A person who has lost the left leg above the knee needs a leg for the whole day: walking, going down stairs step over step, sitting down under control, kneeling, showering and bathing. The product is a complete left above-knee prosthesis with a microprocessor knee, from the socket on the thigh to the foot. It must stay on without a belt. If the power or the electronics fail, the knee must not fold under a standing wearer. When seated, the wearer must be able to turn the lower leg aside with one hand to change a shoe, and it must lock again only in the walking position.

The prosthetist supplies a scan of the limb and fits the leg with parts and keys of the usual modular system: M36 × 1.5 socket thread, 34 mm shin tube, and four-sided pyramid adapters held by M8 set screws. We plan 1,000 legs a year. Everything but the socket is the same for each wearer, apart from trimming to height.

| Target | Value |
|---|---|
| Wearer with luggage | 150 + 15 = 165 kg, ISO 10328 level P7 |
| Twist while walking | 50 N·m |
| Braking moment at the knee | 130 N·m from 30° to 80°, 90 N·m on to 100° |
| Knee bend | at least 120° |
| Knee centre above floor | 510 mm |
| End of limb above knee centre | 107 mm |
| Foot | size 26 |
| Mass | at most 5.0 kg |
| Calf, under trousers | at most 130 mm deep, 110 mm wide |
| Alignment at the adapters | at least 5° each way |
| Lower leg turned aside | at least 90° |
| Use between charges | 120 h, charged from 5 V |
| Water | IP68, 3 m for one hour |
| Making cost without socket | at most €3,500 |

# The design

**A knee that brakes but doesn't drive**

The brief asks for resistance, not for power: 130 N·m on stairs, 90 N·m when sitting down. A driven knee would also have to feed each stride. At 10 J a stride and 5,000 strides a day, 120 h take 250 kJ, or 69 Wh, about nine times what a 2 Ah cell holds, and motor and gear come on top. So the hip swings the leg and the knee only brakes.

A rotary brake with magnetic fluid is one way. At 50 kPa of shear on discs of 15 to 33 mm radius, 130 N·m take about 38 faces, and all of them drag when the leg should swing freely. A hydraulic cylinder needs only two small valves to be turned. It fits upright in the calf, between two cheeks of a frame, with cell and board in front of it.

**Where the knee axis goes**

The cylinder works on a crank behind the knee. With the axis at the marked knee centre and the rod's eye 23.5 mm behind and 5.5 mm above it, crank and cylinder would come into line at 100° of bend. The brake would vanish just where the wearer sits down, and then reverse. I put the axis 10.5 mm behind and 8 mm below the centre. The crank is then 18.7 mm long and reaches dead centre at 136.3°, past the stop at 135°.

The lever is 12.0 mm straight, 17.4 at 30°, 18.6 at 60°, 16.5 at 80° and 12.1 at 100°. So 130 N·m at 80° takes 7.9 kN. A 20 mm bore would need 250 bar for that. I take 24 mm, which gives 9.05 kN at 200 bar. The stroke is 32.7 mm. The cylinder is milled from aluminium 7075-T6, honed and hard-anodised. Its thinnest wall beside the main bore is 4 mm: 20 MPa × 24 / (2 × 4) = 60 MPa.

The 10 mm rod displaces oil, which moves a sprung piston of 22 mm by 6.8 mm. The rest of its 10 mm of travel is for warm oil. That spring also helps the shin forward. A relief valve on a 1.5 mm seat opens at 220 bar (39 N on the ball). A second one limits the rod side to 130 bar, so forced straightening pulls the rod with 4.9 kN at most.

**Safe without current**

Each direction has a rotary spool of 7 mm, turned through 90° by a 10 mm coreless gear motor. Both spools are hollow and open to the reservoir, so working pressure doesn't push on their ends. A torsion spring shuts the bending valve whenever its motor lets go. It gives 36 N·mm open and 25 shut, against an estimated 16 of seal and gear. To open, the motor needs 36 + 16 = 52 N·mm and has 77 at stall; it holds 36 against 40 rated. The gear must be one that the spring can turn back.

**From knee to floor**

The frame turns on a 12 mm shaft in two PTFE-lined bushes 10 mm wide: 4.5 kN / (12 × 10) = 38 MPa. I considered moulding the frame in carbon. That needs heated tools and bonded metal seats for bushes and threads, and the cost limit speaks against it. Aluminium 7075-T6 is milled without a special tool.

Its thickness follows from fatigue. Bare 7075-T6 bears about 160 MPa to and fro. I count on half of that under the anodised skin, and with 570 MPa of tensile strength a load that comes and goes may then reach 2 / (1/80 + 1/570) = 140 MPa. On stairs each bearing pulls with 4.5 kN on the rear edge of its cheek. With a rib 3 mm high that edge would see up to 245 MPa, most of it sideways bending, because the pull would run beside the middle of the section. So the rib is 6 mm high, as far out as the bearing, and runs about 105 mm down from it. In the section below the ear, pull, bending fore and aft and bending sideways then make 25 + 30 + 24 = 79 MPa instead of 29 + 33 + 140 = 202, and by that ratio the 245 fall to 96. The collar round the tube is 45 mm across: at 42 mm its root would see 175 MPa at toe-off, and with a section modulus of 6.0 instead of 4.1 cm³ it sees 120.

At toe-off 1,620 N stand about 113 mm ahead of the tube: 183 N·m. A 34 mm aluminium tube with a 2.5 mm wall sees 101 MPa of bending and 7 of compression. Its plain top is sawn to the wearer's height, so the strain gauges sit below the cut. The foot is bought: a carbon spring foot rated P7 for a wearer of 150 kg, with its own pyramid, in a rubber shell.

**107 mm between limb and knee**

This height must hold the socket's floor, the M36 thread, a pyramid joint and the turning joint. The turning plate therefore carries a pyramid itself, and its housing grips the knee's pyramid. A ring nut M48 × 1 holds the plate down. A sprung bolt enters its single notch, so there is only one locked position. At 50 N·m the tooth carries 2.7 kN on about 8.6 mm², 320 MPa, so bolt and plate are hardened. The flanks taper 5° a side: the spring wedges out the play, and a twist can't push the bolt out while friction exceeds tan 5° = 0.09. Greased steel has little more than that, so it is to be tested; a bolt that creeps out needs a finer taper.

Two jaws under the socket's floor clamp the M36 thread, drawn together by an M4 screw. One of the usual stainless class 70 gives 0.7 × 450 MPa × 8.8 mm² = 2.8 kN, and the thread would hold an estimated 55 N·m at worst, hardly more than the twist. There is no height for a thicker screw, so this one is of stainless class 100 and is tightened to 4 N·m: 0.7 × 800 × 8.8 = 4.9 kN, which hold 55 × 4.9 / 2.8 = 96 N·m.

Titanium would take a good 40 % off the adapters and the knee head. The cost limit decides for hardened stainless 420, hollowed where it can be. The head is investment cast, since 1,000 a year pay for a wax die and save much milling; hub, fork and pin seats keep stock for machining, and the bores are drilled.

**The socket, made once**

A silicone inner socket of 2.2 mm is cast on the plaster model. Over it goes an open frame of epoxy, drawn under vacuum into 4 mm of stockinette, carbon braid and carbon tape, with the steel anchor between the plies. A closed shell would be simpler, but windows let the limb's muscles swell. A one-way valve lets air out, and suction holds the leg on.

**Covers, leads and water**

At this volume moulds pay for the ABS covers, the ASA shin shield and the EPDM calf sleeve. They ask for draft and even walls. The flexion stops are sintered in PA12, because thicker ones for less bend then need no tool.

All electrics sit below the knee axis, so no lead crosses a moving knee or the turning joint. The valve leads loop near the cylinder's lower pivot, where it moves least. The tube's lead hangs in a loop, so the tube can be drawn 50 mm clear before it is unplugged. Leads enter the bay through grommets, the lid has an O-ring, the motors have gaskets, and the angle board and the charging panel are potted. The spring foot, the motors, the cell, the PTFE-lined bushes, the O-rings and rod seals, and the standard screws are bought.

**Assembly**

The damper is built and filled under vacuum first. Then head and frame are joined by the shaft, the damper is hung on its pin and two stub axles, and panel and tube follow. Board and cell go in from the front, and the bay is shut. Foot, sleeve and shield come next, then the turning joint and the socket. For service, the shield unsnaps and the lid's twelve screws open the bay.

**Check**

- 165 kg, P7: to be tested. I estimate 96 MPa in the cheeks under the bearings on stairs and 120 at the tube collar's root, against the 140 that the anodised frame should bear. The collar's margin is small, and a frame that breaks drops the wearer, so the frame is released only after its fatigue test. The socket needs the same fatigue test.
- Twist of 50 N·m: 320 MPa on the hardened tooth; that friction keeps the tapered bolt in is to be tested. The clamped socket thread holds by friction, with an estimated 96 N·m at worst; to be tested, because a slip would turn the foot under the wearer.
- Braking: met at 200 bar, with 157 N·m at 30°, 149 at 80° and 109 at 100°, against 130, 130 and 90. How many stairs heat the oil to its limit of 80 °C is still to be worked out. Beyond 110° the brake fades. That the two PA12 stops then carry a kneeling wearer isn't shown: their pressure must be worked out, and a stronger material chosen if they would yield.
- Bend: met, 135° against 120°.
- Knee centre 510 mm, limb end 107 mm, foot size 26: met.
- Modular system: met, with M36 × 1.5, a 34 mm tube and M8 set screws on the pyramids.
- Mass: about 4.1 of 5.0 kg by my budget, so met on paper. The steel parts could add a few hundred grams; to be weighed.
- Calf: met, about 118 mm deep and 97 mm wide, where 130 and 110 are allowed.
- Alignment: met, about 7° toward each pyramid face and at least 5° between them.
- Turning aside: met, a full turn with one locked position. Whether one hand also frees a bolt wedged by a hard twist is to be tested.
- Use: met on paper. 1,800 usable mAh / 12.5 mA = 144 h, for 120 asked. It charges from 5 V.
- IP68: to be tested.
- Power failure: the spring shuts the valve and the knee bears up to the relief pressure; to be tested, above all with cold oil and worn seals. Electronics that hang while they feed the motor would hold the valve open: a watchdog that cuts its current isn't in the design yet and must be added. The firmware isn't written either.
- Staying on without a belt: to be tested on the wearer.
- Cost: not costed; the parts must be quoted against the €3,500 before release. Steel instead of titanium, the milled frame, the cast head, the moulded covers and the bought foot serve it.

Three more weak spots stay open. The axis lies 13.5 mm behind the thigh's line, which steadies the straight knee but asks more of the hip to start a bend; a wearer's trial must show whether it can stay there. A shut valve still leaks a little, so a loaded knee creeps, faster with warm oil; the rate must be worked out, and the spools fitted closer if it is too high. The head's end play can shift the measured angle by about 1°, which the firmware must allow for.

design.py (build123d, millimetres) builds the pieces and their assembly, and ends with product, the parts list, where each made piece names the folder of its shop programs. Its other words: bodies: what moves as one, the first standing still; joins: how the copies of a body hold; joints: a tree, each at 0 in the pose drawn; after: joints that move first; holds_by: the pair that keeps a setting, or hand, or load; stops: copies that meet at the end of a range; loops: pins that close a linkage; springs: their two ends; cables: drawn only; order: each copy with the way it comes from, and how far; show: about six seconds of the product at work; stands: false if it is held, hung or bolted down; mounted: what a wall, door or bench holds; carries: the load of its use; yearly: how many are made in a year; spec: the ratings, loads, sizes and flows of such a product; drives: what moves each axis; tools: tool points with their payload; tolerances: datums, sizes and fits that matter, by piece. Part 1 of 5:

FILE: design.py
"""Above-knee leg prosthesis, left: frame socket, rotator, hydraulic microprocessor knee, sensor tube, spring foot and cover."""

from bisect import bisect
from functools import cache
from math import acos, atan2, cos, degrees, exp, hypot, radians, sin, sqrt, tan

from build123d import *

# x points to the toes, y to the outer side of the leg; angles round the leg run from +x toward +y.

KNEE_Z = 510  # the knee's centre, by which the leg is aligned: above the floor, at x = 0
KNEE_AXIS = (-10.5, -8)  # x, z from that centre; it lies under the shield, where the crank reaches dead centre only past the flexion stop
STACK_X = 3  # the thigh's axis stands ahead of the knee's centre
SHIN_LEAN = 3  # the shin's axis runs through the knee's centre and leans forward
FLEXION = 135

# Socket. Rows are z, x from, x to, y from, y to, fullness (2 is an ellipse).
# Each socket is made for one wearer, over a plaster model of the limb. These rows, the brim and the windows are this wearer's; the prosthetist sets them anew from each scan.
SOCKET = [(614.5, -30, 40.5, -34, 33, 2), (618, -34.5, 46.5, -39.5, 36.5, 2), (622, -37, 52, -43, 38.5, 2), (631, -39.5, 61, -49, 41, 2), (648, -44, 69, -57, 45, 2), (665, -48, 71, -63, 47.5, 2),
          (700, -56, 72, -67, 51, 2), (750, -65, 73, -71, 57, 2), (800, -76, 74, -79, 64, 2), (835, -85, 75, -88, 68, 2), (870, -89, 77, -92, 71.5, 2), (945, -94, 81, -97, 78, 2)]
NECK = [(593.5, -21, 27, -24, 24, 2), (600, -23, 29, -26, 26, 2), (606, -29.5, 36, -32.5, 32, 2), (614, -36.5, 46.5, -40.5, 39, 2), (622, -41, 58, -48, 43, 2),
        (631, -44, 66, -54, 45.5, 2), (648, -48.5, 73.5, -62, 49.5, 2)]  # outside of the frame's cup
FRAME_PLIES = [("nylon stockinette", 0.8), ("carbon braid at 45 degrees", 0.8), ("carbon tape, along the struts and round cup and wing", 1.6), ("carbon braid at 45 degrees", 0.8)]  # from the inside
FRAME_WALL, LINER_WALL, BAND_T, NEST = sum(thick for _, thick in FRAME_PLIES), 2.2, 1.5, 0.1
BAND_ROOM = [(600, NEST), (690, NEST), (755, BAND_T + 0.3), (800, BAND_T + 0.3), (850, BAND_T + 0.7), (950, BAND_T + 0.7)]  # z, gap between frame and inner socket
LEVEL_Z = 760  # above this the walls rise to the brim's wave
# Brim: angle, z of its underside, height, flare
BRIM = [(-180, 835, 26, 11), (-165, 845, 24, 10), (-148, 866, 14, 7), (-132, 869, 12, 6), (-117, 860, 14, 6), (-103, 845, 16, 7), (-90, 835, 19, 7), (-75, 832, 21, 7),
        (-57, 838, 19, 8), (-43, 847, 17, 9), (-20, 859, 17, 8), (0, 869, 18, 8), (20, 877, 16, 7), (45, 889, 15, 5), (63, 904, 16, 5), (82, 911, 16, 5),
        (103, 898, 23, 4), (120, 872, 30, 5), (135, 845, 28, 6), (150, 832, 26, 8), (165, 831, 26, 9)]
LIP = [(0, 0), (0.45, 0.07), (0.7, 0.3), (0.92, 0.58), (1, 0.8), (0.85, 0.97), (0.5, 0.98), (0.1, 0.76), (-0.17, 0.4)]  # the rolled section, as shares of flare and height
# Windows seen from the side, as runs of (x, z) with a corner between two runs: inner front, inner rear, outer front, outer rear
WINDOWS = [(-1, [((100, 686), (72, 686)), [(72, 686), (60, 689), (50, 696), (42, 709), (39, 733), (39, 764), (44, 781), (58, 789)], ((58, 789), (54, 825), (53, 935), (100, 935))]),
           (-1, [((-110, 677), (-58, 677)), [(-58, 677), (-38, 683), (-22, 692), (-14, 709), (-14, 735), (-18, 770), (-24, 792), (-36, 803)], ((-36, 803), (-61, 828), (-110, 869))]),
           (1, [((100, 686), (58, 686)), [(58, 686), (42, 688), (31, 696), (26, 712), (24, 741), (24, 778), (26, 804), (34, 823), (42, 859), (46, 896), (46, 935)], ((46, 935), (100, 935))]),
           (1, [((-110, 677), (-54, 677)), [(-54, 677), (-38, 683), (-28, 698), (-28, 725), (-33, 772), (-39, 814), (-43, 860), (-44, 935)], ((-44, 935), (-110, 935))])]
SOCKET_PARTING = -6  # y
# Bands: a point on the lower edge, the band's bearing, its tilt across and along that bearing, its width and how far back it reaches
FRONT_BAND, REAR_BAND = ((74, -6, 808), 8, 22, 0, 53, 40), ((-72, -4, 778), 180, 10, 9, 51, 46)
# A hollow ridge stiffens the outer (1) and the inner (-1) strut: its angle, and rows of z and height
RIDGE_H, RIDGE_FLAT, RIDGE_FAN = 5.5, 5, 21  # it is level within the first angle, and runs out into the wall within the second
RIDGES = {1: (95, [(600, 0), (625, 0), (675, RIDGE_H), (880, RIDGE_H), (950, 3)]), -1: (-85, [(600, 0), (642, 0), (684, RIDGE_H), (796, RIDGE_H), (845, 2), (950, 2)])}
STRUT_SCREWS = [(-1, 790), (-1, 739), (-1, 689), (1, 873), (1, 806), (1, 747), (1, 689)]  # strut, z
STRUT_HEAD = FRAME_WALL - 0.3  # their heads lie just under the surface
VALVE_AT, VALVE_WAY = (42.5, -50, 636.5), (-60, -27)  # middle of its face; bearing and pitch of its axis

# Cover. Rows as above, for the outside of the sleeve; the shield lies on the same skin.
SHIN = [(40, -70, 26, -30, 30, 2.2), (90, -69, 26, -30, 30, 2.2), (158, -64, 24, -30, 30, 2.2), (220, -60, 25, -31, 31, 2.1), (250, -58, 26, -32, 32, 2.1), (285, -56, 29, -35, 35, 2.1),
        (310, -58, 32, -39, 39, 2.1), (340, -67, 36, -44, 44, 2.1), (375, -70, 42, -47, 47, 2.1), (410, -67, 47, -46, 46, 2.1), (445, -62, 50, -41, 41, 2.1), (475, -56, 49, -38, 38, 2.2),
        (505, -54, 47, -38, 38, 2.3), (530, -54, 41, -37, 37, 2.3)]
RIM_Z = 90  # top of the foot shell, on which the sleeve stands
SLEEVE_WALL, FLUTE_DEEP, FLUTE_SHARE, CHANNEL_DEEP, CLOSURE_T = 3.6, 2.2, 0.62, 2.3, 1.5  # a flute takes this share of its pitch
SLEEVE_EDGE = [((-82, 377), (-20, 448)), [(-20, 448), (1, 443), (15, 425), (22, 400), (22, 372), (17.5, 345), (13, 318), (12.5, 285), (13, 252)], ((13, 252), (70, 252), (70, 470), (-82, 470), (-82, 377))]  # x, z
# Flutes: angle at the waist, sway above the ankle, angle at the top, z of the top
FLUTES = [(-45, 5, -45, 246), (-31, 14, -31, 246), (-16, 11, -16, 246), (0, 7, 0, 246), (17, 3, 17, 246), (35, 1, 35, 246), (54, 0, 54, 246), (74, 0, 106, 439), (92, 0, 117, 426), (109, 0, 129, 413),
          (124, 0, 141, 401), (138, 0, 151, 394), (152, 0, 157, 333), (166, 0, 168, 333), (180, 0, 180, 333), (194, 0, 193, 333), (208, -1, 210, 394), (221, -2, 224, 404), (233, -1, 238, 414), (246, -1, 253, 401)]
FLUTE_SWAY = [(80, -0.35), (100, 0.05), (125, 0.7), (152, 1), (182, 0.5), (215, 0.08), (250, 0), (450, 0)]  # z, share
FLUTE_SWEEP_Z = 300  # above this they sweep toward their tops
# The flutes end in a groove under the bead: its depth, and its outline (x, z) on the outer and on the inner side
BORDER_DEEP, BORDERS = 2.5, {1: ((-62, 394.2), (-20, 442.3), (-16.5, 439.5), (-62, 387.4)), -1: ((-62, 394.2), (-39.6, 419.8), (-25, 401.5), (-29, 399.5), (-39.6, 413), (-62, 387.4))}
CHANNEL, CHANNEL_W = [(80, -77), (220, -79), (320, -82), (403, -85)], 26  # z, angle: the closure lies in it
BEAD_W, BEAD_H = 4, 1.5  # a bead runs along the sleeve's top edge, down beside the shield, under the diamond, and widens to a plate round the charger's opening
DIAMOND_AT, DIAMOND = (-104, 420), [((-1, 20), (-16.5, 3.5), (-3.5, -13), (18, -9.5)), [(18, -9.5), (10.5, 6), (-1, 20)]]  # its angle and z, and its outline about that point
DIAMOND_RIB = [((-80, 230), (-80, 444), (-59.5, 444), (-28, 404), (20, 406), (20, 230))]  # x, z: on the closure's side, all above this line is raised with the bead
SLIT_X, SLIT_TOP, SLIT_W = -10, 389, 1.5  # the sleeve opens here, under its closure
TAB_TOP, TAB_PITCH, TABS, TAB, TRIM_MARKS = 401, 25.2, 12, (23, 23.5), 6
PORT_WINDOW = (356, 30, 24)  # z, width and height of the charger's opening in the calf
STUDS, STUD_POST, STUD_NECK, STUD_HEAD = ((2, -92), (6, -160)), 9, 5.1, (6.4, 3)  # the sleeve's studs are pressed through each cheek of the knee frame: places along the shin; diameters, and the head's length
SHIELD_Z, SHIELD_TOP, SHIELD_WALL, SHIELD_GAP, SHIELD_BEVEL, SHIELD_R = 238, 526, 2.3, 0.3, 3.5, 2.7  # its top edge is bevelled outside and rounded inside
DRAFT = 1.5
FLANK_ANGLE, FLANK_RATE = 82, 0.7  # behind this angle the shield's flanks run straight, so many mm for a degree
CREASE = [(230, 35), (360, 31), (410, 30), (425, 32), (439, 40), (452, 54), (462, 70), (472, 83), (484, 93), (499, 99), (513, 100), (520, 98), (530, 86)]  # z, angle
CREASE_H, CREASE_FALL, KEEL = [(230, 1.2), (380, 1.3), (440, 1.9), (510, 1.9), (530, 0.8)], (20, 15), (0.5, 12)  # z, height; angles within which it falls before and behind; height and angle of the middle seam
SHIELD_EDGE = [((-6, 560), (-6, 529)), [(-6, 529), (-14, 521), (-18, 511), (-17.5, 497), (-12, 477), (-13.5, 461), (-20, 448)],
               [(-20, 448), (-8, 437), (3, 420), (9, 400), (10, 370), (8, 320), (5, 278), (3, SHIELD_Z + 4)],
               ((3, SHIELD_Z + 4), (22, SHIELD_Z + 0.2), (30, SHIELD_Z), (30, 200), (-110, 200), (-110, 560))]  # x, z
KNEECAP = [(440, 17, 5), (458, 18, 5), (475, 20, 3.7), (498, 23, 2.6), (514, 25, 2.2), (530, 26, 0.5)]  # z, half angle, height
KNEECAP_Z, KNEECAP_R, KNEECAP_BLEND = (459, 522), 11, (12, 7)  # its lower edge, and the line at which it sweeps back over the cheeks; its corners; width of its slope below and beside
DIMPLE = 5

# Foot shell. Its sections fan round the instep: instep x, z; heel or sole x, z; y from, y to; place of the widest line from the sole; fullness above and below it; how far the instep's ridge lies to the inner side.
FOOT = [(35, RIM_Z - 3, -69, RIM_Z - 3, -32, 30, 0.48, 2.1, 2.1, 0), (38, 84, -73, 74, -32, 30, 0.48, 2.1, 2, 2), (41, 81, -77, 60, -32, 30, 0.48, 2.1, 2, 4), (44, 78, -81, 45, -32, 30, 0.47, 2.1, 2.1, 6),
        (47, 75, -85, 29, -33, 30, 0.44, 2.1, 2.3, 7), (50, 72, -82, 13, -34, 31, 0.4, 2.1, 2.6, 8), (53, 69, -65, 7, -35, 32, 0.36, 2.1, 2.9, 9), (57, 66, -43, 8, -36, 34, 0.33, 2.1, 3, 10),
        (61, 63, -19, 10, -37, 36, 0.31, 2.1, 3, 11), (66, 60, 5, 12, -38, 40, 0.31, 2.1, 3, 12), (72, 56, 30, 10, -40, 45, 0.32, 2.1, 3.1, 13), (79, 52, 54, 4, -43, 50, 0.34, 2.1, 3.2, 13),
        (88, 47, 76, 0, -45, 53, 0.37, 2.3, 3.4, 12), (99, 41, 95, 0, -45, 53, 0.42, 2.6, 3.4, 10), (112, 37, 112, 0, -43, 50, 0.46, 2.9, 3.4, 7), (126, 35, 126, 4, -41, 47, 0.48, 3, 3.4, 4),
        (140, 34, 140, 8, -39, 44, 0.5, 3, 3.4, 2)]
FOOT_MOUTH = [(25, RIM_Z + 6, -63, RIM_Z + 6, -28, 27, 0.48, 2.1, 2.1, 0), (27, RIM_Z - 2.5, -66, RIM_Z - 2.5, -29, 27, 0.48, 2.1, 2.1, 0)]  # the first rows of the hollow
FOOT_END = (120, 25, 120, 9, -36, 30, 0.45, 3, 3.4, 4)  # and its last
FOOT_WALL, SOLE_T, FOOT_RIM = 2.2, 4, [(0, 0), (0.6, 0.6), (0.8, 1.5), (0.5, 2.4)]  # the rim's bead: how far it stands out, so far under its top
ARCH, HEEL_RIBS = (-20, 45), (9, 2.2, 4.2)  # x from and to; the heel's cushion: count, width and pitch
ANKLE_BONES = [(1, -34, 73, 2.5), (-1, -14, 76, 1.5), (1, -56, 58, -2.5), (-1, -50, 62, -1.5)]  # side, x, z, height: the two knuckles, and the hollows behind them
# Toes grow out of the forefoot from the row at the ball. Each has the x of its tip, and the heights of its top and its underside at these shares of its length.
BALL_ROW, TOE_ROOT_X, TOE_FULL, TOE_STATIONS = 12, 88, 2.6, (0, 0.3, 0.58, 0.82, 1)
TOES = [(174, (44, 36, 32, 34, 31), (0, 2, 8, 10, 12)), (168, (43, 37, 36, 33, 23), (0, 2, 8, 9, 10)), (161, (40, 36, 36, 32, 21), (0, 2, 7, 8, 9)), (151, (37, 34, 34, 30, 19), (0, 1, 6, 8, 8)),
        (135, (32, 30, 28, 24, 19), (1, 1, 3, 6, 8))]
CLEFTS = [(-45, -37), (-17, -12), (1, 4), (17, 18), (33, 32), (53, 45)]  # y at root and tip of each toe's side
CLEFT_X, CLEFT_OPEN = {1: 92, -1: 116}, 0.25  # where the clefts begin, on top and underneath, and how far their flanks open
NAIL = (0.62, 1.35, 0.9)  # width and length as shares of the toe's width and half width, and depth

# Pyramid joint of the modular system, measured from the centre of its dome; four M8 set screws bear on its faces
DOME_R, DOME_FOOT, PYRAMID_FOOT, PYRAMID_TOP, PYRAMID_W, PYRAMID_D, PYRAMID_LEAN, ROOT_R = 25, 16, 22.7, 34.5, 16.5, 21, 14, 2.5
SEAT_BORE, SEAT_RIM, GRIP_Z, TILT_ROOM = 12.5, 16.5, 29.3, 14.2  # the bore widens, so that the pyramid can be set 7 degrees each way
M36, M36_PITCH = 36, 1.5  # thread of modular socket adapters

# Suction valve, from the face of its seat
VALVE_D, VALVE_HEAD, VALVE_RIM, VALVE_FACE, VALVE_DEEP, VALVE_NECK = 41, 5, 1.4, 24, 14, 30  # the seat's head is a low dome; its neck is M30 x 1
VALVE_WEB, VALVE_SQUEEZE, VALVE_BLEND = -VALVE_HEAD - FRAME_WALL, 0.4, 18  # the nut clamps silicone and frame under the head; their flats run out at this angle
VALVE_NUT_Z = VALVE_WEB - LINER_WALL + VALVE_SQUEEZE
VALVE_MOUTH, VALVE_CLICK, VALVE_BORE, VALVE_RING_Z = (21, -4.8), (22, -3.6, -1.4), 16, -10  # the mouth's diameter and floor; the groove in it, into which the grip clicks
VALVE_ROOM, VALVE_FLOOR, VALVE_HOLES, VALVE_DISC, PLUG_TOP = 13, -3, 3.3, (11, 1), 1.6
GRIP_D, GRIP_WAIST, GRIP_END, GRIP_H, GRIP_TURN, GRIP_WALL, GRIP_SKIRT, GRIP_BARB = 38, 18.5, 25, 8, -22, 2.5, 1.4, 0.4
TETHER_D, TETHER_FROM, TETHER_WAY, TETHER_TO = 2.5, (13.5, 8, 4.5), [(7, 25, 3), (-7, 22.4, 3)], (-7, 22.4)  # it leaves the grip's end, and is glued in the frame
NUT_BARREL, NUT_FLANGE, NUT_FLANGE_T, NUT_PAD = 6, 12, 1.2, 15  # nuts in pads of the inner socket
NUT_PINS, NUT_PIN_D = 8.6, 1.6  # four holes in each flange take a pin spanner from inside the socket

# Anchor and ring unit, in heights above the floor
ANCHOR_Z, ANCHOR_HUB, ANCHOR_DISH_Z, ANCHOR_R, ANCHOR_EDGE, ANCHOR_TOP = 593.5, 22.5, 601.7, 32, 609.5, 611.5
ANCHOR_KEYS, ANCHOR_KEY_R, ANCHOR_KEY_D = 8, 27, 5  # carbon rovings through these holes tie it into the frame's laminate
NECK_Z, NECK_NOTCH = ANCHOR_Z, 37  # the neck is open within this angle of the lug
LUG_R, LUG_HALF, LUG_TOP, LUG_FILLET, PINCH_AT, PINCH_SEAT, PINCH_SLIT = 28.5, 7, 600.5, 8, (24.5, 597), (8, 6), 2.2  # seat of the screw's head: diameter, and distance from the middle
JAW_X, JAW_ROOT = -3, 2  # a saw cut frees the clamp ring from the flange as far back as this, and ends in a hole
RING_Z, RING_R, RING_CORE_R, RING_SHOULDER, RING_SCREW_Z, RING_SCREWS, RING_BORE = 569.5, 30, 26.5, 20.5, 582, (105, 225, 345), 29
RING_FOOT, RING_PAD, SPIGOT_TOP, RELIEF_R = 574.5, (8, 586), 611, 1.2  # the casing stands on the core's foot, round three pads: their width and top
RECEIVER_R = 19

# Rotator, in heights above the knee's centre
ROTOR_Z, ROTATOR_FLOOR, ROTATOR_TOP, LID_Z, LID_THREAD, LID_BORE = 27, 35.6, 44.5, 42, 48, 22
ROTATOR_SIDE = [(24, 30), (25.5, 31), (27.5, LID_Z)]
THRUST_T, SKIRT_IN, SKIRT_OUT, SKIRT_TOP, FLANGE_TOP, NECK_R = 0.8, 16.5, 21, 39, 41.2, 18
BOLT_Z, BOLT_W, BOLT_T, BOLT_TOOTH, BOLT_END, BOLT_TRAVEL = 33.3, 8, 2.4, (16.4, 20.2), 42, 5.5
BOLT_TAPER, GUIDE_Z, KEEL_END = 5, 32.6, 25  # the taper locks itself; the bolt's keel runs on the guide's floor
# The snout runs on from the housing's sides. Its rows are the reach toward the inner side, z from and to, and the half widths there.
SNOUT = [(15, 29.6, 45.5, 21.9, 24.7), (40, 29.9, 45.2, 13.9, 15.7)]
SNOUT_R, SNOUT_LIP, SNOUT_WALL, SNOUT_SCREW, SNOUT_PLAY = 2.5, 0.95, 30, (7.5, 34), 0.25  # corners, wall round the button, and the floor behind it
BUTTON_END, BUTTON_BOW, BUTTON_WALL, BUTTON_SPRING = 50.5, 24, 1.6, (39.3, 28.5, 48)  # its face is bowed at this radius; spring: height, from, to

# Knee head, from the knee's centre
EYE_AT, EYE_R, EYE_W, PIN_D, SHAFT_D = (-23.5, 5.5), 9.5, 15, 10, 12
HEAD_HALF, BARREL_R, FORK_R, FORK_FLOOR, NOSE_X, NOSE_R, HUB_D, HUB_HALF = 20, 12, 11, -13.4, 32.5, 10, 18, 23.9
HEAD_EDGE, SEAT_ROOT, NOSE_ROOT = 1, 1.5, 6  # its edges are round, and so are the corners behind and before the barrel
NOSE_FROM, NOSE_HALF = 20.5, 17  # ahead of the dome the nose is only as wide as the bumper
HUB_STEP, HOLLOW_R, HOLLOW_HALF, HOLLOW_SPAN, SWEEP_X = 20, 15.6, 11, (-105, 80), -14.5  # the sides are hollowed round the hub; behind SWEEP_X the outer one is set back from the Hall chip's path
PIN_FACE, PIN_SEATS, PIN_HEAD, PIN_END = 17, {1: 16, -1: 18.5}, 13, 18.5  # the damper pin's head lies flush in a round recess, and its circlip on the outer side
CIRCLIP_GROOVE, PIN_FLAT = (9.6, 1.1), (0.4, 5)  # DIN 471, 10 x 1; a flat for each set screw: depth and width
STOP_SEAT, STOP_SLOPE, STOP_SCREW, STOP_W, STOP_FLOOR, STOP_PLAY = 10.5, 12, (-3.3, 13.2), 10.6, 1.9, 0.3  # a pad under each tine of the fork: its seat, screw and width, what the screw clamps, and its gap to the barrel
SHAFT_SCREW_DIP = 16  # the key reaches the shaft's set screw through the window under the bridge

# Knee frame, along the shin from the knee's centre
CHEEK_IN, CHEEK_OUT, BEARING_HALF, BEARING_BOSS, BEARING_D, BEARING_W = 25, 29, 36, 11.5, 14, 10  # each ear takes a wrapped bush, ISO 3547, 12 x 14 x 10
EAR_AT = tuple(Vector(KNEE_AXIS).rotate(Axis.Z, SHIN_LEAN))[:2]
EAR_NECK, EAR_ROOT, EAR_RIB = (-10, -46), 16, [(-1, -40), (-17.5, -106), (-24.5, -128)]  # under each ear: the cheek's rear corner, its fillet, and the front edge of a rib that stands out as far as the bearing
PEG_BOSS, PEG_STEM, PEG_DEEP, PEG_H = 5, 4, 6, 3.5  # each bearing's boss runs on to the knee's centre, and carries a peg for the shield there
ANVIL_REACH, STOP_BLOCK, BLOCK_FROM = 19, (18, 37, 22), 11.7  # the stop block stands on the bridge, where x + z = ANVIL_REACH, and its face begins so far out from the knee axis
BLOCK_SCREW_Y, BLOCK_GRIP = 4, 15.5
WEB_X, BAY_X, FRONT_X, FRONT_BEVEL, BEVEL_TURN = 28.5, 31.5, 37, 5, 5  # beside the bridge the bevels turn inward, clear of the shield
BRIDGE, BRIDGE_BEVEL, WEB_Z, FLOOR_Z = (20, 5.5, -11), 4, (-25, -163), -216  # bridge: its back, top and underside
BUMPER, BUMPER_X, BUMPER_PROUD, BUMPER_ROOM = (7.5, 34, 4), 26, 0.55, (8.3, 35.5)  # the nose squeezes it by a ninth, and lands on the bridge 1 degree past straight
PIVOT_Z, STUB_THREAD, STUB_BOSS, STUB_HALF, STUB_ROOT = -190, 12, 10, 32, 3
HAUNCH_IN, HAUNCH_Z, HAUNCH_R, FLOOR_R = 23.5, -177, 8.5, 12  # under the damper's foot the cheeks thicken inward, and sweep into the floor
COLLAR_R, COLLAR_Z, CLAMP_X, CLAMP_HALF, CLAMP_SLIT, SPOT_FACE, CLAMP_SCREWS = 22.5, (-226, -262), 31, 8, 3.2, 9, (24.5, -243, -255)
COLLAR_ROOT, COLLAR_LEDGE, CLAMP_ROOT = 3, 1.5, 6.2  # the collar runs into the frame with a radius; the frame's overhang at its sides; the corners beside the clamp's lug
COLLAR_BORE, COLLAR_GROOVE = 34.1, (36.3, -223, 2)  # above the slit an O-ring 34 x 1.5 seals on the tube: its groove's floor, middle and width
FLOOR_RECESS = (14, FLOOR_Z - (BAY_X - WEB_X))  # round the grommet of the tube's lead the floor is as thin as the web: diameter, and height of its underside
CHEEK_POCKET, CHEEK_FLOOR = ((26, -40), (1, -40), (-16, -105), (-16, -126), (-7, -138), (-7, -172), (22, -172), (26, -160)), 27  # x, z: between its edges each cheek is thinner
BAY_Z, BAY_HALF, BAY_R, BAY_RIM, BAY_SCREW_OUT, BAY_SCREWS = (-31, -156), 18, 3.2, 6, 3.5, (-39, -148, 4)  # screws: first, last, and spaces between them
LID_FLANGE, LID_WALL, LID_ROOMS, SEAL_CORD, SEAL_GROOVE, CELL_PAD = 2, 1.2, (2.7, 5.5), 1, (1.5, 0.75), (20, 40, 1.5)  # rooms: over the board and over the cell
CELL_Z, CELL, BOARD_Z, BOARD, BOARD_HOLES, BOARD_X = -32, (10, 34, 52), -120, (35.6, 56, 1.2), (14, 15), 33.5
PLUGS = {"angle": (12, 1), "cell": (0, 1), "gauge": (-12, 1), "flexion": (12.8, -1), "panel": (3.95, -1), "tube": (-3.95, -1), "extension": (-12.8, -1)}  # y, upper or lower edge
# Where each lead passes the web: y, z, a hole that its plug fits through, and the lead's diameter
LEADS = {name: (y, BOARD_Z + edge * (BOARD[1] / 2 + 3.5 + edge / 2), *((8, 1.6) if name in ("flexion", "extension") else (6, 1.3))) for name, (y, edge) in PLUGS.items() if name != "cell"}
HALL_AT, HALL_BOARD, HALL_HOLES, POTTING = (8, -23), (22, 20, 1), [(-7.5, -6.5), (7.5, -6.5)], (1.5, 0.3, 4.4)  # resin: beside the board, over its upper edge, and depth
HALL_CHIP, PULL_UPS, HALL_TURN = (-7.5, 7), (4.5, 5.8), 30  # the board is placed from the knee axis, and swung forward about it
HALL_PARTS = [(0, -6.6, 7, 5.8, 2.9), (HALL_CHIP[0], HALL_CHIP[1] - 1.2, 3.3, 6.2, 1.6), (*PULL_UPS, 3, 4.2, 1)]  # plug, the Hall chip with its capacitor, two resistors: place and size
PANEL_Z, PANEL_SHOULDER, PANEL_HALF, PANEL_SCREWS, PORT_D = (-139, -173), -35.5, 17.5, (-17, -144, -168), 10

# Damper, along its axis from the lower pivot
PIVOT = (PIVOT_Z * sin(radians(SHIN_LEAN)), KNEE_Z + PIVOT_Z * cos(radians(SHIN_LEAN)))
DAMPER_L = hypot(EYE_AT[0] - PIVOT[0], KNEE_Z + EYE_AT[1] - PIVOT[1])
DAMPER_LEAN = degrees(atan2(PIVOT[0] - EYE_AT[0], KNEE_Z + EYE_AT[1] - PIVOT[1]))
CRANK, CRANK_BASE = Vector(EYE_AT) - Vector(KNEE_AXIS), Vector(PIVOT[0], PIVOT[1] - KNEE_Z) - Vector(KNEE_AXIS)  # x, z from the knee axis to the eye and to the lower pivot
STROKE = DAMPER_L - CRANK_BASE.length + CRANK.length
BORE, ROD_D, RESERVOIR, BODY_HALF, BODY_BEVEL, BODY_Z = 24, 10, 22, 16, 6.8, (-16, 118)
BLOCK_X, BLOCK_Z, BLOCK_BEVEL, NOTCH_X, FOOT_HALF, FOOT_T, FOOT_SCREW = -30.5, (32, 102.5), 3, -14.5, 23.5, 11, 19.5
PAD_X, PAD_TOP, SIDE_PAD = -32, 56, 19.5  # the block is thicker round its lower plugs
TRUNNION_D, TRUNNION_HALF, TRUNNION_FLOOR = 18, 22, 15.5
GLAND_THREAD, GLAND_LAND, GLAND_Z, GLAND_NOSE, GLAND_TOP, CAP_THREAD = 26, 27, (100, 112), 22, 143, 24
BORE_TOP, RESERVOIR_FOOT, LEAD_IN, SPOOL_MOUTH = 92.5, -6, 30, 8.2  # each bore that a ring enters starts with a cone of this half angle
PISTON_Z, PISTON_H, PISTON_PLAY, PISTON_BOSS, SHANK = 83.5, 10, 0.3, (15, 5), 17
GLIDE_RING, GLIDE_T, GUIDE_BAND = (19.1, 89.8, 2.2), 0.95, (20.9, 85.65, 2.5)  # grooves as for ISO 7425-1 seals and ISO 10766 bands: floor, height of the middle, width
ROD_THREAD, ROD_SUNK, ROD_NOSE, ROD_THREAD_END, ROD_CONE = 9, 9, (7.6, 2.2), 8.5, (9.7, 11)  # M9 x 1, without an undercut: each nose butts on the flat floor of its hole, and a cone leads the seal on
BASE_Z, BASE_D, BASE_STEM, BASE_Y, LEDGE_D, LEDGE_Z = (32.5, 43, 48), 23, 18, 4, 21, 32
FLOAT_Z, FLOAT_RING_Z, FLOAT_TRAVEL, CAP_SEAT, CAP_FOOT, CAP_TOP = (21, 29), 25, 10, -18, -20, -9
SPOOL_AT, SPOOL_D, SPOOL_HEAD, SPOOL_RING_Z, SPOOL_TOP, SPOOL_BORE_TOP = (-21.5, 8), 7, (8, 1.7), 35.3, 56, 74
SPOOL_PLAY = 0.01  # each spool is picked for its honed bore, within 0.001 of this, so that the shut valve holds
SPOOL_TURN, LUG_REACH, LUG_W, LUG_OPEN, HEAD_ROOM = 90, 5.5, 2.4, 135, 10  # the lug on a spool's head: to the centre of its tip, and its bearing when the valve is open
PORT_RESERVOIR, PORT_BELOW, PORT_ABOVE, OIL_PORT, EXPANDER = 40.5, 50.2, 95, 4.2, (5, 5.5)
METER_D, METER_Z, BALANCE_Z, BALANCE_W, SPOOL_FLOOR, NOTCH = 2.5, -0.95, 1.85, 1.5, 2.9, (0.5, 0.35, -21)  # heights from a port's axis; notch: width, depth, bearing
VALVE_BALL, BALL_THREAD, BALL_ROOM, CHECK_SEAT, RELIEF_SEAT, VALVE_SCREW_H, CHECK_L, RELIEF_L = 4, 6, 5, 3, 1.5, 4, 6, 6.5
BALL_LIFT, STOP_PIN, STOP_HEAD = 1.6, 2.8, (4.5, 1)  # a pin stops each check ball
BYPASS, BYPASS_AT, BYPASS_END = 3, (7.9, 1.8), 2  # in the base valve two slanting holes lead the oil past spring and screw: diameter, mouth, and end from the ball's axis
PLUG_HEAD, PLUG_KEY = (10.5, 4.5), (3, 2)  # the check plug's head: across and high; its socket: key and depth
ROD_RELIEF_SEAT, ROD_RELIEF_Z, SEAT_SCREW, FEED_X, FEED_D, FEED_PORT, SIDE_PORT_END = 2, 87, (5.5, 3), -20.5, 4, (94.2, 3.4), 0.5  # seat screw: length, and depth of its socket; feed port: height and diameter
RETURN_WIRE, RETURN_R, RETURN_PITCH, RETURN_TURNS, RETURN_WOUND, TANG = 0.7, 2.85, 0.8, 19, 300, (5.5, 0.8, 0.7)  # wound so many degrees when the valve is open; tang: length, bends' radius, rise
TANG_SLOT, TANG_LEAN, SPRING_SEAT_H, SEAT_KEY = (1.05, 1.8), 3.3, 5.5, 2.5  # each tang leans in its slot until it bears on both flanks
BONDED_SEAL, SEAL_FACE = (6.7, 8.25, 11, 1, 0.15), 11.5  # bonded seal M6: lip's bore, ring's bore, outside, thickness, lip's rise
PLATE_T, GASKET_T, GASKET_SET, THRUST_BEARING, THRUST_SEAT, PROBE_X, PROBE = 8.6, 1, 0.8, (3, 8, 3.5), 3.1, -18, (3, 20)  # thrust bearing F3-8M
SPACER_D, SPACER_FLANGE = 5.2, (6.7, 0.6)
SPACER_HOLE, GASKET_W, GASKET_EYE = SPACER_D + 0.3, 1.5, 8
COVER_Z, COVER_WALL, COVER_FLANGE, COVER_ROOM, MOTOR_LEAD = -17.5, 1.15, 4, ((-28.5, -16.2), (-14.6, 14.6)), (-27, -12, 1.6)  # lead: x, z, diameter
SINK_Z, SINK_H, SINK_FINS, SINK_SCREWS, CAP_OPENING, CAP_SEAM = (60, 92), 8, 6, (66, 86), (9, 124), (0.3, 140)
DAMPER_CAP = [(102.6, -27, 17.8, -18.4, 18.4, 2.3), (110, -21.5, 17.65, -17.95, 17.95, 2.15), (118, -18, 17.5, -17.5, 17.5, 2), (122, -16.6, 16.6, -16.6, 16.6, 2),
              (129, -13.6, 13.6, -13.6, 13.6, 2), (145.2, -13, 13, -13, 13, 2)]
CAP_WALL, CAP_NECK_Z = 1.3, 128  # above this it is glued on the rod guide's nose

# Tube and foot, along the shin from the knee's centre
TUBE_D, TUBE_WALL, TUBE_TOP, ANKLE_Z, TUBE_SEAT, TUBE_LAP, BUNG_DOWN = 34, 2.5, -220, -362, 38, 30, 40  # 34 mm tube of the modular system
LOOP_R, LOOP_DROP, LOOP_BEND = 10, 28, 4  # the tube's lead hangs in a loop round its plug, so that the tube comes 50 mm clear of the collar before it is unplugged
# The foot is a bought unit: two carbon leaves on a titanium block with the pyramid, size 26, for a wearer of 150 kg
FOOT_BLOCK, FOOT_BOLTS, CLAMP_PLATE_T = (-20, 20, 17, -38), (2, -24), 3  # block: back, front, half width, underside, from its dome's centre
TOE_T, TOE_R, TOE_LEGS, TOE_BENDS, TOE_HALF = 7, (70, 92), (56, 65, 8), (75, 24), (21, 25)  # radii, straight lengths, bend angles, half widths at shank and ball
HEEL_T, HEEL_R, HEEL_LEGS, HEEL_BEND, HEEL_HALF, HEEL_CORNER, HEEL_START, HEEL_BOLTS = 5.5, 60, (36, 74), 20, 20, 12, 62, (9, 26)
COVER_CLAMP_Z, COVER_CLAMP_WALL, COVER_CLAMP_MOUTH = (-291, -278), 2, 15.8
CLIP_Z, CLIP_T, CLIP_MOUTH = (-238, -229), 2, 20.5  # the shield's lower fastening


def smooth(rows, t):
    """The rest of the row at t, on curves that pass through the given rows and never overshoot them."""
    k = min(max(bisect([row[0] for row in rows], t) - 1, 0), len(rows) - 2)
    step = rows[k + 1][0] - rows[k][0]
    s, values = (t - rows[k][0]) / step, []
    for c in range(1, len(rows[0])):
        before, rate, after = ((rows[i + 1][c] - rows[i][c]) / (rows[i + 1][0] - rows[i][0]) for i in (max(k - 1, 0), k, min(k + 1, len(rows) - 2)))
        p, q = (2 * rate * other / (rate + other) if rate * other > 0 else 0 for other in (before, after))
        values.append(rows[k][c] + (rows[k + 1][c] - rows[k][c]) * s * s * (3 - 2 * s) + step * s * (1 - s) * (p * (1 - s) - q * s))
    return values


def steps(start, end, count):
    return [start + (end - start) * k / count for k in range(count + 1)]


def ease(t):
    """From 0 to 1, with a level start and end."""
    t = min(max(t, 0), 1)
    return t * t * (3 - 2 * t)


def eased(rows, t, span):
    """As smooth, with the bends at the rows spread over a span to each side."""
    span = min(span, max(t - rows[0][0], 0), max(rows[-1][0] - t, 0))
    return [sum(values) / len(values) for values in zip(*(smooth(rows, u) for u in steps(t - span, t + span, 6)))]


def heading(angle, pitch=0):
    return Vector(cos(radians(angle)) * cos(radians(pitch)), sin(radians(angle)) * cos(radians(pitch)), sin(radians(pitch)))


def middle(rows, z):
    x0, x1, y0, y1, _ = smooth(rows, z)
    return Vector((x0 + x1) / 2, (y0 + y1) / 2, z)


def skin(rows, angle, z, out=0):
    """The point of a lofted skin at that angle and height, moved out by a wall's thickness."""
    c, s = cos(radians(angle)), sin(radians(angle))

    def at(height):
        x0, x1, y0, y1, n = smooth(rows, height)
        r = (abs(2 * c / (x1 - x0)) ** n + abs(2 * s / (y1 - y0)) ** n) ** (-1 / n)
        return (x0 + x1) / 2 + r * c, (y0 + y1) / 2 + r * s

    (x, y), below, above = at(z), at(z - 2), at(z + 2)
    out *= hypot(1, ((above[0] - below[0]) * c + (above[1] - below[1]) * s) / 4)
    return Vector(x + out * c, y + out * s, z)


def on_skin(rows, angle, z, out=0):
    """The plane that touches a skin there, z pointing outward."""
    across, up = skin(rows, angle + 1, z) - skin(rows, angle - 1, z), skin(rows, angle, z + 1) - skin(rows, angle, z - 1)
    return Plane(skin(rows, angle, z), x_dir=across, z_dir=across.cross(up)).offset(out)


def curve(points):
    return Edge.make_spline(points, parameters=list(range(len(points))))


def hoop(point, count=36):
    """A closed curve through point(angle), starting behind the outer side."""
    return Wire([Edge.make_spline([point(a) for a in steps(-213, 147, count)[:-1]], periodic=True, parameters=list(range(count + 1)))])


def lofted(*runs):
    """A solid through runs of sections, each run one smooth face; the first and the last section are flat and close it."""
    faces = [face for run in runs for face in Shell.make_loft(run, ruled=len(run) == 2).faces()]
    return Solid(Shell([Face(runs[0][0]), *faces, Face(runs[-1][-1])])).fix()


def column(rows, z0, z1, out=0):
    """The solid inside a skin, between two heights."""
    return lofted([hoop(lambda a: skin(rows, a, z, out)) for z in steps(z0, z1, round((z1 - z0) / 10))])


def outline(runs, place):
    """A closed wire: a run of three or more points is a curve unless it is given as a tuple, and a line closes the last gap."""
    edges = []
    for run in runs:
        points = [place(*p) for p in run]
        edges += [Edge.make_spline(points)] if len(run) > 2 and isinstance(run, list) else [Edge.make_line(a, b) for a, b in zip(points, points[1:])]
    if runs[-1][-1] != runs[0][0]:
        edges.append(Edge.make_line(place(*runs[-1][-1]), place(*runs[0][0])))
    return Wire(edges)


def across(runs, y0=-80, y1=80):
    """A side outline of (x, z), carried across the leg."""
    return Solid.extrude(Face(outline(runs, lambda x, z: Vector(x, y0, z))), (0, y1 - y0, 0))


def aim(point, way):
    """A place whose z points along way."""
    return Plane(origin=point, z_dir=way).location


def corners(profile):
    """A lathe profile of (r, z), (r, z, chamfer) or (r, z, 0, radius of the arc that ends there), as (r, z, radius)."""
    points = []
    for before, (r, z, *more), after in zip(profile[-1:] + profile, profile, profile[1:] + profile[:1]):
        if more and more[0]:
            for other in (before, after):
                share = more[0] / hypot(other[0] - r, other[1] - z)
                points.append((r + (other[0] - r) * share, z + (other[1] - z) * share, 0))
        else:
            points.append((r, z, more[1] if len(more) > 1 else 0))
    return points


def turned(profile):
    points = corners(profile)
    with BuildPart() as body:
        with BuildSketch(Plane.XZ):
            with BuildLine():
                for a, b in zip(points[-1:] + points, points):
                    RadiusArc(a[:2], b[:2], b[2]) if b[2] else Line(a[:2], b[:2])
            make_face()
        revolve(axis=Axis.Z)
    return body.part


def ring(inner, outer, z0, z1, edge=0):
    return [(inner / 2, z0, edge if inner else 0), (outer / 2, z0, edge), (outer / 2, z1, edge), (inner / 2, z1, edge if inner else 0)]


def groove_at(r, floor, z, wide):
    """An O-ring groove in a profile that runs upward."""
    return [(r, z - wide / 2), (floor, z - wide / 2), (floor, z + wide / 2), (r, z + wide / 2)]


PITCH = {2: 0.4, 2.5: 0.45, 3: 0.5, 4: 0.7, 5: 0.8, 6: 1, 8: 1.25}
POINT = 0.3  # a 118 degree drill's point, in diameters


def hole(at, along, d, depth, tap=0, tap_depth=0, countersink=0):
    """A drilled hole; depth counts to the end of its full diameter."""
    return dict(at=tuple(at), along=tuple(Vector(along).normalized()), d=d, depth=depth, tap=tap, tap_depth=tap_depth, countersink=countersink)


def tapped(at, along, size, thread, depth=0, countersink=0):
    return hole(at, along, round(size - PITCH[size], 2), depth or thread + 2 * PITCH[size], size, thread, countersink)

def drill(holes):
    """Takes drilled holes out of the piece that is being built."""
    for h in holes:
        r, mouth, sink = h["d"] / 2, (h["tap"] or h["d"]) / 2, h["countersink"] / 2
        side = [(sink, -1), (sink, 0), (mouth, sink - mouth)] if sink else [(mouth, -1)]
        side += [(mouth, h["tap_depth"]), (r, h["tap_depth"])] if h["tap"] else []
        section = Face(Wire.make_polygon([(x, 0, z) for x, z in ((0, -1), *side, (r, h["depth"]), (0, h["depth"] + POINT * h["d"]))]))
        add(aim(h["at"], h["along"]) * Solid.revolve(section, 360, Axis.Z), mode=Mode.SUBTRACT)


def rod(d, start, end):
    return Solid.make_cylinder(d / 2, (Vector(end) - Vector(start)).length, Plane(start, z_dir=Vector(end) - Vector(start)))


def brick(xs, ys, zs):
    return Solid.make_box(*(abs(b - a) for a, b in (xs, ys, zs)), Plane(tuple(min(v) for v in (xs, ys, zs))))


def hex_socket(key, top, deep):
    with BuildPart() as socket:
        with BuildSketch(Plane.XY.offset(top)):
            RegularPolygon(key / 2, 6, major_radius=False)
        extrude(amount=-deep)
    return socket.part


def side_view(y):
    """A sketch plane for (x, z) outlines, at that y; it extrudes toward -y."""
    return Plane.XZ.offset(-y)


def leaf(thick, radii, legs, bends, faces=None):
    """A strip along x that lies on z = 0 and bends up, or down by a negative angle: the place where each straight starts, and its side outline, or that between two other heights."""
    places, sides = [Location()], ([], [])
    for length, radius, angle in zip(legs, (*radii, 0), (*bends, 0)):
        centre = radius + thick if angle > 0 else -radius

        def arc(a, z):
            return places[-1] * Pos(length, 0, centre) * Rot(0, -a, 0) * Pos(0, 0, z - centre)

        for edges, z in zip(sides, faces or (0, thick)):
            edges.append(Edge.make_line((places[-1] * Pos(0, 0, z)).position, arc(0, z).position))
            edges += [Edge.make_three_point_arc(*(arc(a, z).position for a in (0, angle / 2, angle)))] if angle else []
        places.append(arc(angle, 0))
    ends = [Edge.make_line(sides[0][k] @ t, sides[1][k] @ t) for k, t in ((0, 0), (-1, 1))]
    return places, Face(Wire(sides[0] + sides[1] + ends))


KNEE = Location((0, 0, KNEE_Z))
HINGE = KNEE * Pos(KNEE_AXIS[0], 0, KNEE_AXIS[1])
STACK = Location((STACK_X, 0, 0))
SHIN_AXIS = Location((0, 0, KNEE_Z), (0, SHIN_LEAN, 0))
ANKLE = SHIN_AXIS * Pos(0, 0, ANKLE_Z)
DAMPER = Location((PIVOT[0], 0, PIVOT[1]), (0, -DAMPER_LEAN, 0))
SIDES = (1, -1)


# ---------------------------------------------------------------- socket

def brim(angle):
    """z of the brim's underside, its height and its flare."""
    return smooth([(a + turn, *rest) for turn in (-360, 0, 360) for a, *rest in BRIM], angle)


def socket_hoop(point):
    return hoop(point, 72)


def socket_wall(point, bottom, past_brim=0):
    """Sections of a wall of the socket, from its floor up to the brim; point takes angle and z."""
    level = [z for z in (617, 619, 622, 626, 632, 640, 650, 661, 673, 686, 701, 719, 739) if z > bottom + 1]
    return ([socket_hoop(lambda a: point(a, z)) for z in (bottom, *level)]
            + [socket_hoop(lambda a: point(a, LEVEL_Z + share * (brim(a)[0] + past_brim - LEVEL_Z))) for share in (*steps(0, 0.84, 6), 0.92, 0.97, 1)])


def lip_hoop(out, up):
    return socket_hoop(lambda a: skin(SOCKET, a, brim(a)[0] + up * brim(a)[1], out * brim(a)[2]))


def valve_plane():
    """On the valve's face, z pointing outward, y up."""
    return Plane(VALVE_AT, x_dir=heading(VALVE_WAY[0] + 90), z_dir=heading(*VALVE_WAY))


def liner_runs():
    """The outside and the inside of the inner socket, each from its floor to the lip's widest line."""
    outside, inside = (socket_wall(lambda a, z: skin(SOCKET, a, z, -wall), SOCKET[0][0] + wall) for wall in (0, LINER_WALL))
    lip = [lip_hoop(*p) for p in LIP[1:]]
    return (outside, [outside[-1], *lip[:4]]), (inside, [inside[-1], *lip[:5:-1]], lip[6:2:-1])


def frame_point(angle, z, out=0):
    """On the frame's inside, or so far out from it."""
    room = smooth(BAND_ROOM, z)[0]
    for centre, rows in RIDGES.values():
        room += max(smooth(rows, z)[0] - room, 0) * (1 - ease((abs((angle - centre + 180) % 360 - 180) - RIDGE_FLAT) / RIDGE_FAN))
    return skin(SOCKET, angle, z, room + out)


def valve_flat(z, d):
    """All that lies outside a flat of this diameter round the valve's axis."""
    return valve_plane().location * turned([(0, z), (d / 2, z), (d / 2 + 16, z + 16 * tan(radians(VALVE_BLEND))), (d / 2 + 16, 12), (0, 12)])


def window(side, runs):
    """Half of a window, from just past the socket's middle outward."""
    def wire(y, drop):
        return outline(runs, lambda x, z: Vector(x, y, z - drop))

    return lofted([wire(SOCKET_PARTING - 0.5 * side, 0), wire(SOCKET_PARTING + 110 * side, 110 * tan(radians(DRAFT)))])


def band_plane(at, bearing, roll, pitch, *_):
    """A band's own axes: x out of the socket, z across its width."""
    return Location(at) * Rot(0, 0, bearing) * Rot(roll, pitch, 0)


def band(sizes):
    width, reach = sizes[4:]
    into = band_plane(*sizes).inverse()
    with BuildPart() as cloth:
        with Locations((-reach, 0, 0)):
            Box(reach + 30, 220, width, align=(Align.MIN, Align.CENTER, Align.MIN))
        add(into * column(SOCKET, 730, 930, NEST + BAND_T), mode=Mode.INTERSECT)
        add(into * column(SOCKET, 730, 930, NEST), mode=Mode.SUBTRACT)
    return cloth.part


def make_front_band():
    return band(FRONT_BAND)


def make_rear_band():
    return band(REAR_BAND)


# The silicone is stretched round the nuts, so that no air passes them
STRUT_PLANES = [on_skin(SOCKET, RIDGES[side][0], z, RIDGE_H) for side, z in STRUT_SCREWS]  # on the frame's inside
VALVE_AXIS = valve_plane().offset(-VALVE_HEAD).origin, -valve_plane().z_dir
LINER_HOLES = [hole(plane.origin, -plane.z_dir, NUT_BARREL - 1, RIDGE_H + LINER_WALL + 2) for plane in STRUT_PLANES] + [hole(*VALVE_AXIS, VALVE_NECK, VALVE_DEEP - VALVE_HEAD + 1)]


def nut_pads():
    """They fill the ridges round the nuts."""
    return [plane.location * turned([(0, -RIDGE_H - 1.3), (NUT_PAD / 2, -RIDGE_H - 1.3), (NUT_FLANGE / 2 - 1, -0.25), (0, -0.25)]) for plane in STRUT_PLANES]


def liner_flat():
    """Here the inner socket lies on the frame's flat."""
    return valve_flat(VALVE_WEB - 0.02, VALVE_D + 2.5)


def valve_recess():
    """In it the valve's nut lies flush with the inner socket's inside."""
    return valve_plane().location * turned(ring(0, VALVE_D - 0.6, -VALVE_DEEP - 4, VALVE_NUT_Z - VALVE_SQUEEZE))


def liner_blank():
    outside, inside = liner_runs()
    with BuildPart() as liner:
        add(lofted(*outside, *(run[::-1] for run in inside[::-1])))
        add(valve_flat(-VALVE_DEEP, VALVE_D + 2) & lofted(socket_wall(lambda a, z: skin(SOCKET, a, z, -LINER_WALL / 2), SOCKET[0][0] + LINER_WALL / 2)[:12]))
        add([liner_flat(), valve_recess()], mode=Mode.SUBTRACT)
        add(nut_pads())
    return liner.part


def make_inner_socket():
    with BuildPart() as liner:
        add(liner_blank())
        drill(LINER_HOLES)
    return liner.part


FRAME_HOLES = ([hole(plane.offset(STRUT_HEAD).origin, -plane.z_dir, 4.3, FRAME_WALL + 1, countersink=9) for plane in STRUT_PLANES]
               + [hole(*VALVE_AXIS, VALVE_NECK + 0.5, FRAME_WALL + 2), hole(valve_plane().from_local_coords((*TETHER_TO, -3)), VALVE_AXIS[1], TETHER_D + 0.1, 8)])


def top_hoop(out):
    """A level section above the brim."""
    return socket_hoop(lambda a: Vector(*tuple(skin(SOCKET, a, brim(a)[0], out))[:2], 1000))


@cache
def frame_body():
    """The frame's outside, run on past the brim, with its windows."""
    outside = [socket_hoop(lambda a: skin(NECK, a, z)) for z in (NECK_Z, 598, 601, 604, 607, 611, 616, 622, 630)] + socket_wall(lambda a, z: frame_point(a, z, FRAME_WALL), 640, 4)
    with BuildPart() as body:
        add(lofted(outside, [outside[-1], top_hoop(FRAME_WALL)]))
        for side, runs in WINDOWS:
            add(window(side, runs), mode=Mode.SUBTRACT)
        add(valve_flat(-VALVE_HEAD, VALVE_D + 1), mode=Mode.SUBTRACT)
    return body.part


@cache
def frame_room():
    """What it is laminated over, and the edge under the brim."""
    inside = socket_wall(frame_point, SOCKET[0][0] - NEST, -0.3)
    edge = socket_hoop(lambda a: frame_point(a, brim(a)[0] - 0.3, 3 * FRAME_WALL))
    with BuildPart() as room:
        add(lofted(inside, [inside[-1], edge], [edge, top_hoop(6 * FRAME_WALL)]))
        add(valve_flat(VALVE_WEB, VALVE_D + 2), mode=Mode.SUBTRACT)
    return room.part


def neck_notch():
    """Leaves the anchor's lug and its screw free."""
    with BuildPart() as notch:
        with BuildSketch(Plane.XY.offset(ANCHOR_DISH_Z)):
            Polygon(*[tuple(heading(a) * r)[:2] for a, r in ((-NECK_NOTCH, 20), (-NECK_NOTCH, 45), (NECK_NOTCH, 45), (NECK_NOTCH, 20))], align=None)
        extrude(amount=-12, taper=-3)
    return STACK * notch.part


def frame_blank():
    with BuildPart() as frame:
        add(frame_body())
        add([frame_room(), neck_notch(), STACK * anchor_blank(0)], mode=Mode.SUBTRACT)
    return frame.part


def make_socket_frame():
    """Cup, neck, struts and wing in one, laminated under vacuum over the wearer's own inner socket, with the anchor between its plies."""
    with BuildPart() as frame:
        add(frame_blank())
        drill(FRAME_HOLES)
    return frame.part


# ---------------------------------------------------------------- cover

def furrow(angle, top, floor, mouth, deep):
    """What cuts a lengthwise channel into the sleeve; angle is a function of z."""
    sections = []
    for z in steps(RIM_Z - 5, top, round((top - RIM_Z) / 14)):
        at, side = skin(SHIN, angle(z), z), (skin(SHIN, angle(z) + 1, z) - skin(SHIN, angle(z) - 1, z)).normalized()
        out, wide = side.cross(Vector(0, 0, 1)), mouth - floor / 2
        sections.append(Wire.make_polygon([at + side * u + out * v for u, v in ((-floor / 2, -deep), (floor / 2, -deep), (wide, deep), (-wide, deep))]))
    return Solid.make_loft(sections)


def flute_section(at, side):
    """A round floor between two edges that lie so far to each side."""
    down = Vector(0, 0, FLUTE_DEEP).cross(side.normalized())
    ends = [at + side * s - down * 0.15 for s in SIDES]
    return Wire([Edge.make_three_point_arc(ends[0], at + down, ends[1]), *Wire.make_polygon([ends[1], *(end - down for end in ends[::-1]), ends[0]], close=False).edges()])


def flute_angle(k, z):
    waist, sway, high, top = FLUTES[k]
    return waist + sway * eased(FLUTE_SWAY, z, 12)[0] + (high - waist) * (max(z - FLUTE_SWEEP_Z, 0) / max(top - FLUTE_SWEEP_Z, 1)) ** (3 if high - waist > 10 else 1.5)


def flute(k):
    sections, top = [], FLUTES[k][3]
    for z in steps(RIM_Z - 5, top, round((top - RIM_Z) / 12)):
        angle = flute_angle(k, z)
        half = FLUTE_SHARE / 2 * min(abs(flute_angle(j, min(z, FLUTES[j][3])) - flute_angle(k, min(z, FLUTES[j][3]))) for j in (k - 1, k + 1) if j in range(len(FLUTES)))
        sections.append(flute_section(skin(SHIN, angle, z), (skin(SHIN, angle + half, z) - skin(SHIN, angle - half, z)) / 2))
    return Solid.make_loft(sections)


def tab_plane(k):
    z = TAB_TOP - k * TAB_PITCH - TAB[1] / 2
    return on_skin(SHIN, smooth(CHANNEL, z)[0], z, 0.05 - CHANNEL_DEEP)


@cache
def sleeve_room():
    """The hollow leaves the studs, whose heads are pressed through the cheeks."""
    head, long = STUD_HEAD
    stud = turned([(0, CHEEK_IN - long), (STUD_NECK / 2 - 0.8, CHEEK_IN - long), (head / 2, CHEEK_IN - 0.7), (head / 2, CHEEK_IN - 0.1), (STUD_NECK / 2, CHEEK_IN - 0.1), (STUD_NECK / 2, CHEEK_FLOOR + 0.1),
                   (STUD_POST / 2, CHEEK_FLOOR + 0.1), (STUD_POST / 2 + 1, 50), (0, 50)])
    with BuildPart() as room:
        add(column(SHIN, 50, 490, -SLEEVE_WALL))
        add([SHIN_AXIS * aim((x, 0, z), (0, s, 0)) * stud for x, z in STUDS for s in SIDES], mode=Mode.SUBTRACT)
    return room.part


def port_window(grow, higher=0):
    with BuildPart() as window:
        with BuildSketch(Plane.YZ.offset(-45)):
            with Locations((0, PORT_WINDOW[0] + higher / 2)):
                RectangleRounded(PORT_WINDOW[1] + 2 * grow, PORT_WINDOW[2] + 2 * grow + higher, 5 + grow)
        extrude(amount=-40)
    return window.part


def sleeve_bead():
    behind, above = (Face(outline(runs, lambda x, z: Vector(x, -80, z))) for runs in (SHIELD_EDGE, SLEEVE_EDGE))
    edge = (Pos(-SHIELD_GAP - 0.2, 0, 0) * behind - Pos(0, 0, -1) * above) & brick((-78, 18), (-90, 0), (SHIELD_Z + 10, 452))
    with BuildPart() as bead:
        extrude(edge.face(), amount=160, dir=(0, 1, 0))
        for y, field in ((-1, Face(outline(DIAMOND_RIB, lambda x, z: Vector(x, -80, z)))), (80, Pos(-BEAD_W, 0, 0) * behind)):
            extrude(Pos(0, y, 0) * (field - Pos(0, 0, -1.5 * BEAD_W) * above), amount=81, dir=(0, 1, 0), mode=Mode.SUBTRACT)
        add(port_window(BEAD_W, 40) - Pos(0, 0, -3) * across(SLEEVE_EDGE))
        add(column(SHIN, 230, 460, BEAD_H), mode=Mode.INTERSECT)
        add(column(SHIN, 230, 460, -1), mode=Mode.SUBTRACT)
    return bead.part


@cache
def sleeve_body():
    """The sleeve's outside, not yet hollow."""
    with BuildPart() as body:
        add(column(SHIN, RIM_Z, 450))
        add(across(SLEEVE_EDGE), mode=Mode.SUBTRACT)
        add([flute(k) for k in range(len(FLUTES))], mode=Mode.SUBTRACT)
        add(sleeve_bead())
        add([across([line], *sorted((0, s * 80))) - column(SHIN, 380, 450, -BORDER_DEEP) for s, line in BORDERS.items()], mode=Mode.SUBTRACT)
        add(furrow(lambda z: smooth(CHANNEL, z)[0], CHANNEL[-1][0], CHANNEL_W - 1, CHANNEL_W, CHANNEL_DEEP), mode=Mode.SUBTRACT)
        extrude(on_skin(SHIN, *DIAMOND_AT, -CHANNEL_DEEP) * Face(outline(DIAMOND, Vector)), amount=8, dir=on_skin(SHIN, *DIAMOND_AT).z_dir, mode=Mode.SUBTRACT)
        marks = [tab_plane(TABS - k).origin.Z + TAB_PITCH / 2 for k in range(TRIM_MARKS)]  # where the fitter may shorten it
        add([brick((-34, 6), (-40, -10), (z - 0.8, z + 0.8)) - column(SHIN, z - 15, z + 15, -0.8) for z in marks], mode=Mode.SUBTRACT)
        with BuildSketch(side_view(-20)):
            Polygon((SLIT_X, 80), (SLIT_X + SLIT_W, 80), (SLIT_X + SLIT_W, SLIT_TOP), (30, SLIT_TOP), (30, SLIT_TOP + SLIT_W), (SLIT_X, SLIT_TOP + SLIT_W), align=None)
        extrude(amount=35, mode=Mode.SUBTRACT)
        add(port_window(0), mode=Mode.SUBTRACT)
    return body.part


def make_closure_tab(keep=TAB[1]):
    """Hook tape, sewn on behind the slit and pressed on before it."""
    with BuildPart() as tab:
        with BuildSketch():
            Rectangle(*TAB)
            fillet(vertices().group_by(Axis.X)[-1], 10)
            fillet(vertices().group_by(Axis.X)[0], 1)
            with Locations((0, TAB[1] / 2 - keep)):
                Rectangle(30, 30, align=(Align.CENTER, Align.MAX), mode=Mode.SUBTRACT)
        extrude(amount=CLOSURE_T)
    return tab.part


def make_end_tab():
    return make_closure_tab(8)


def make_diamond_pad():
    """Cloth, sewn into the diamond above the closure."""
    with BuildPart() as pad:
        with BuildSketch():
            add(Face(outline(DIAMOND, Vector)))
            scale(by=0.9)
        extrude(amount=CLOSURE_T)
    return pad.part


def make_calf_sleeve():
    with BuildPart() as sleeve:
        add(sleeve_body())
        add(sleeve_room(), mode=Mode.SUBTRACT)
    return sleeve.part


def kneecap(angle, z):
    """Height of the kneecap, which slopes into the shield all round, and runs back along its top as a brow."""
    (half, high), (low, brow), r = eased(KNEECAP, z, 8), KNEECAP_Z, KNEECAP_R
    beside, below = angle - half, max(low + r - z, 0)
    if z < (low + brow) / 2:
        out, steep = hypot(max(beside + r, 0), below) - r, below / max(hypot(max(beside + r, 0), below), 1)
    else:
        out, steep = r - hypot(max(r - beside, 0), max(r + z - brow, 0)), 0
    return high * (1 - ease(out / (KNEECAP_BLEND[1] + (KNEECAP_BLEND[0] - KNEECAP_BLEND[1]) * steep ** 2))) * (1 - ease((angle - half - 10) / 42))


def shield_section(z, out, inside=False, tilt=0):
    """From the middle seam to each crease, two flanks that open toward the back, and a line that closes them. The inside follows the crease only where the core can leave it."""
    crease, high = eased(CREASE, z, 5)[0], eased(CREASE_H, z, 10)[0]
    high *= 0.6 * (1 - ease((crease - 35) / 25)) if inside else 1

    def point(a):
        ridge = high * max(1 - abs(a - crease) / CREASE_FALL[a > crease], 0) ** 2 + KEEL[0] * max(1 - a / KEEL[1], 0) ** 2 * (not inside)
        p, back = skin(SHIN, min(a, FLANK_ANGLE), z, out + ridge + kneecap(a, z)), max(a - FLANK_ANGLE, 0) * FLANK_RATE
        return p + Vector(-back, back * tan(radians(DRAFT + 1)), -tilt * (p.X - back) * tan(radians(DRAFT)))

    runs = [[point(a) for a in steps(0, crease, 34)], [point(crease + (135 - crease) * t ** 1.4) for t in steps(0, 1, 18)]]
    other = [[Vector(p.X, -p.Y, p.Z) for p in run[::-1]] for run in runs[::-1]]
    return Wire([*map(curve, runs), Edge.make_line(runs[1][-1], other[0][0]), *map(curve, other)])


def shield_heights(bottom, top):
    """Sections lie closer where the kneecap rises."""
    return steps(bottom, 400, 10) + [410, 419, 426, 432, 437, 441] + steps(444, 474, 15) + [478, 483, 488, 494, 500, 505] + steps(509, top, 6)
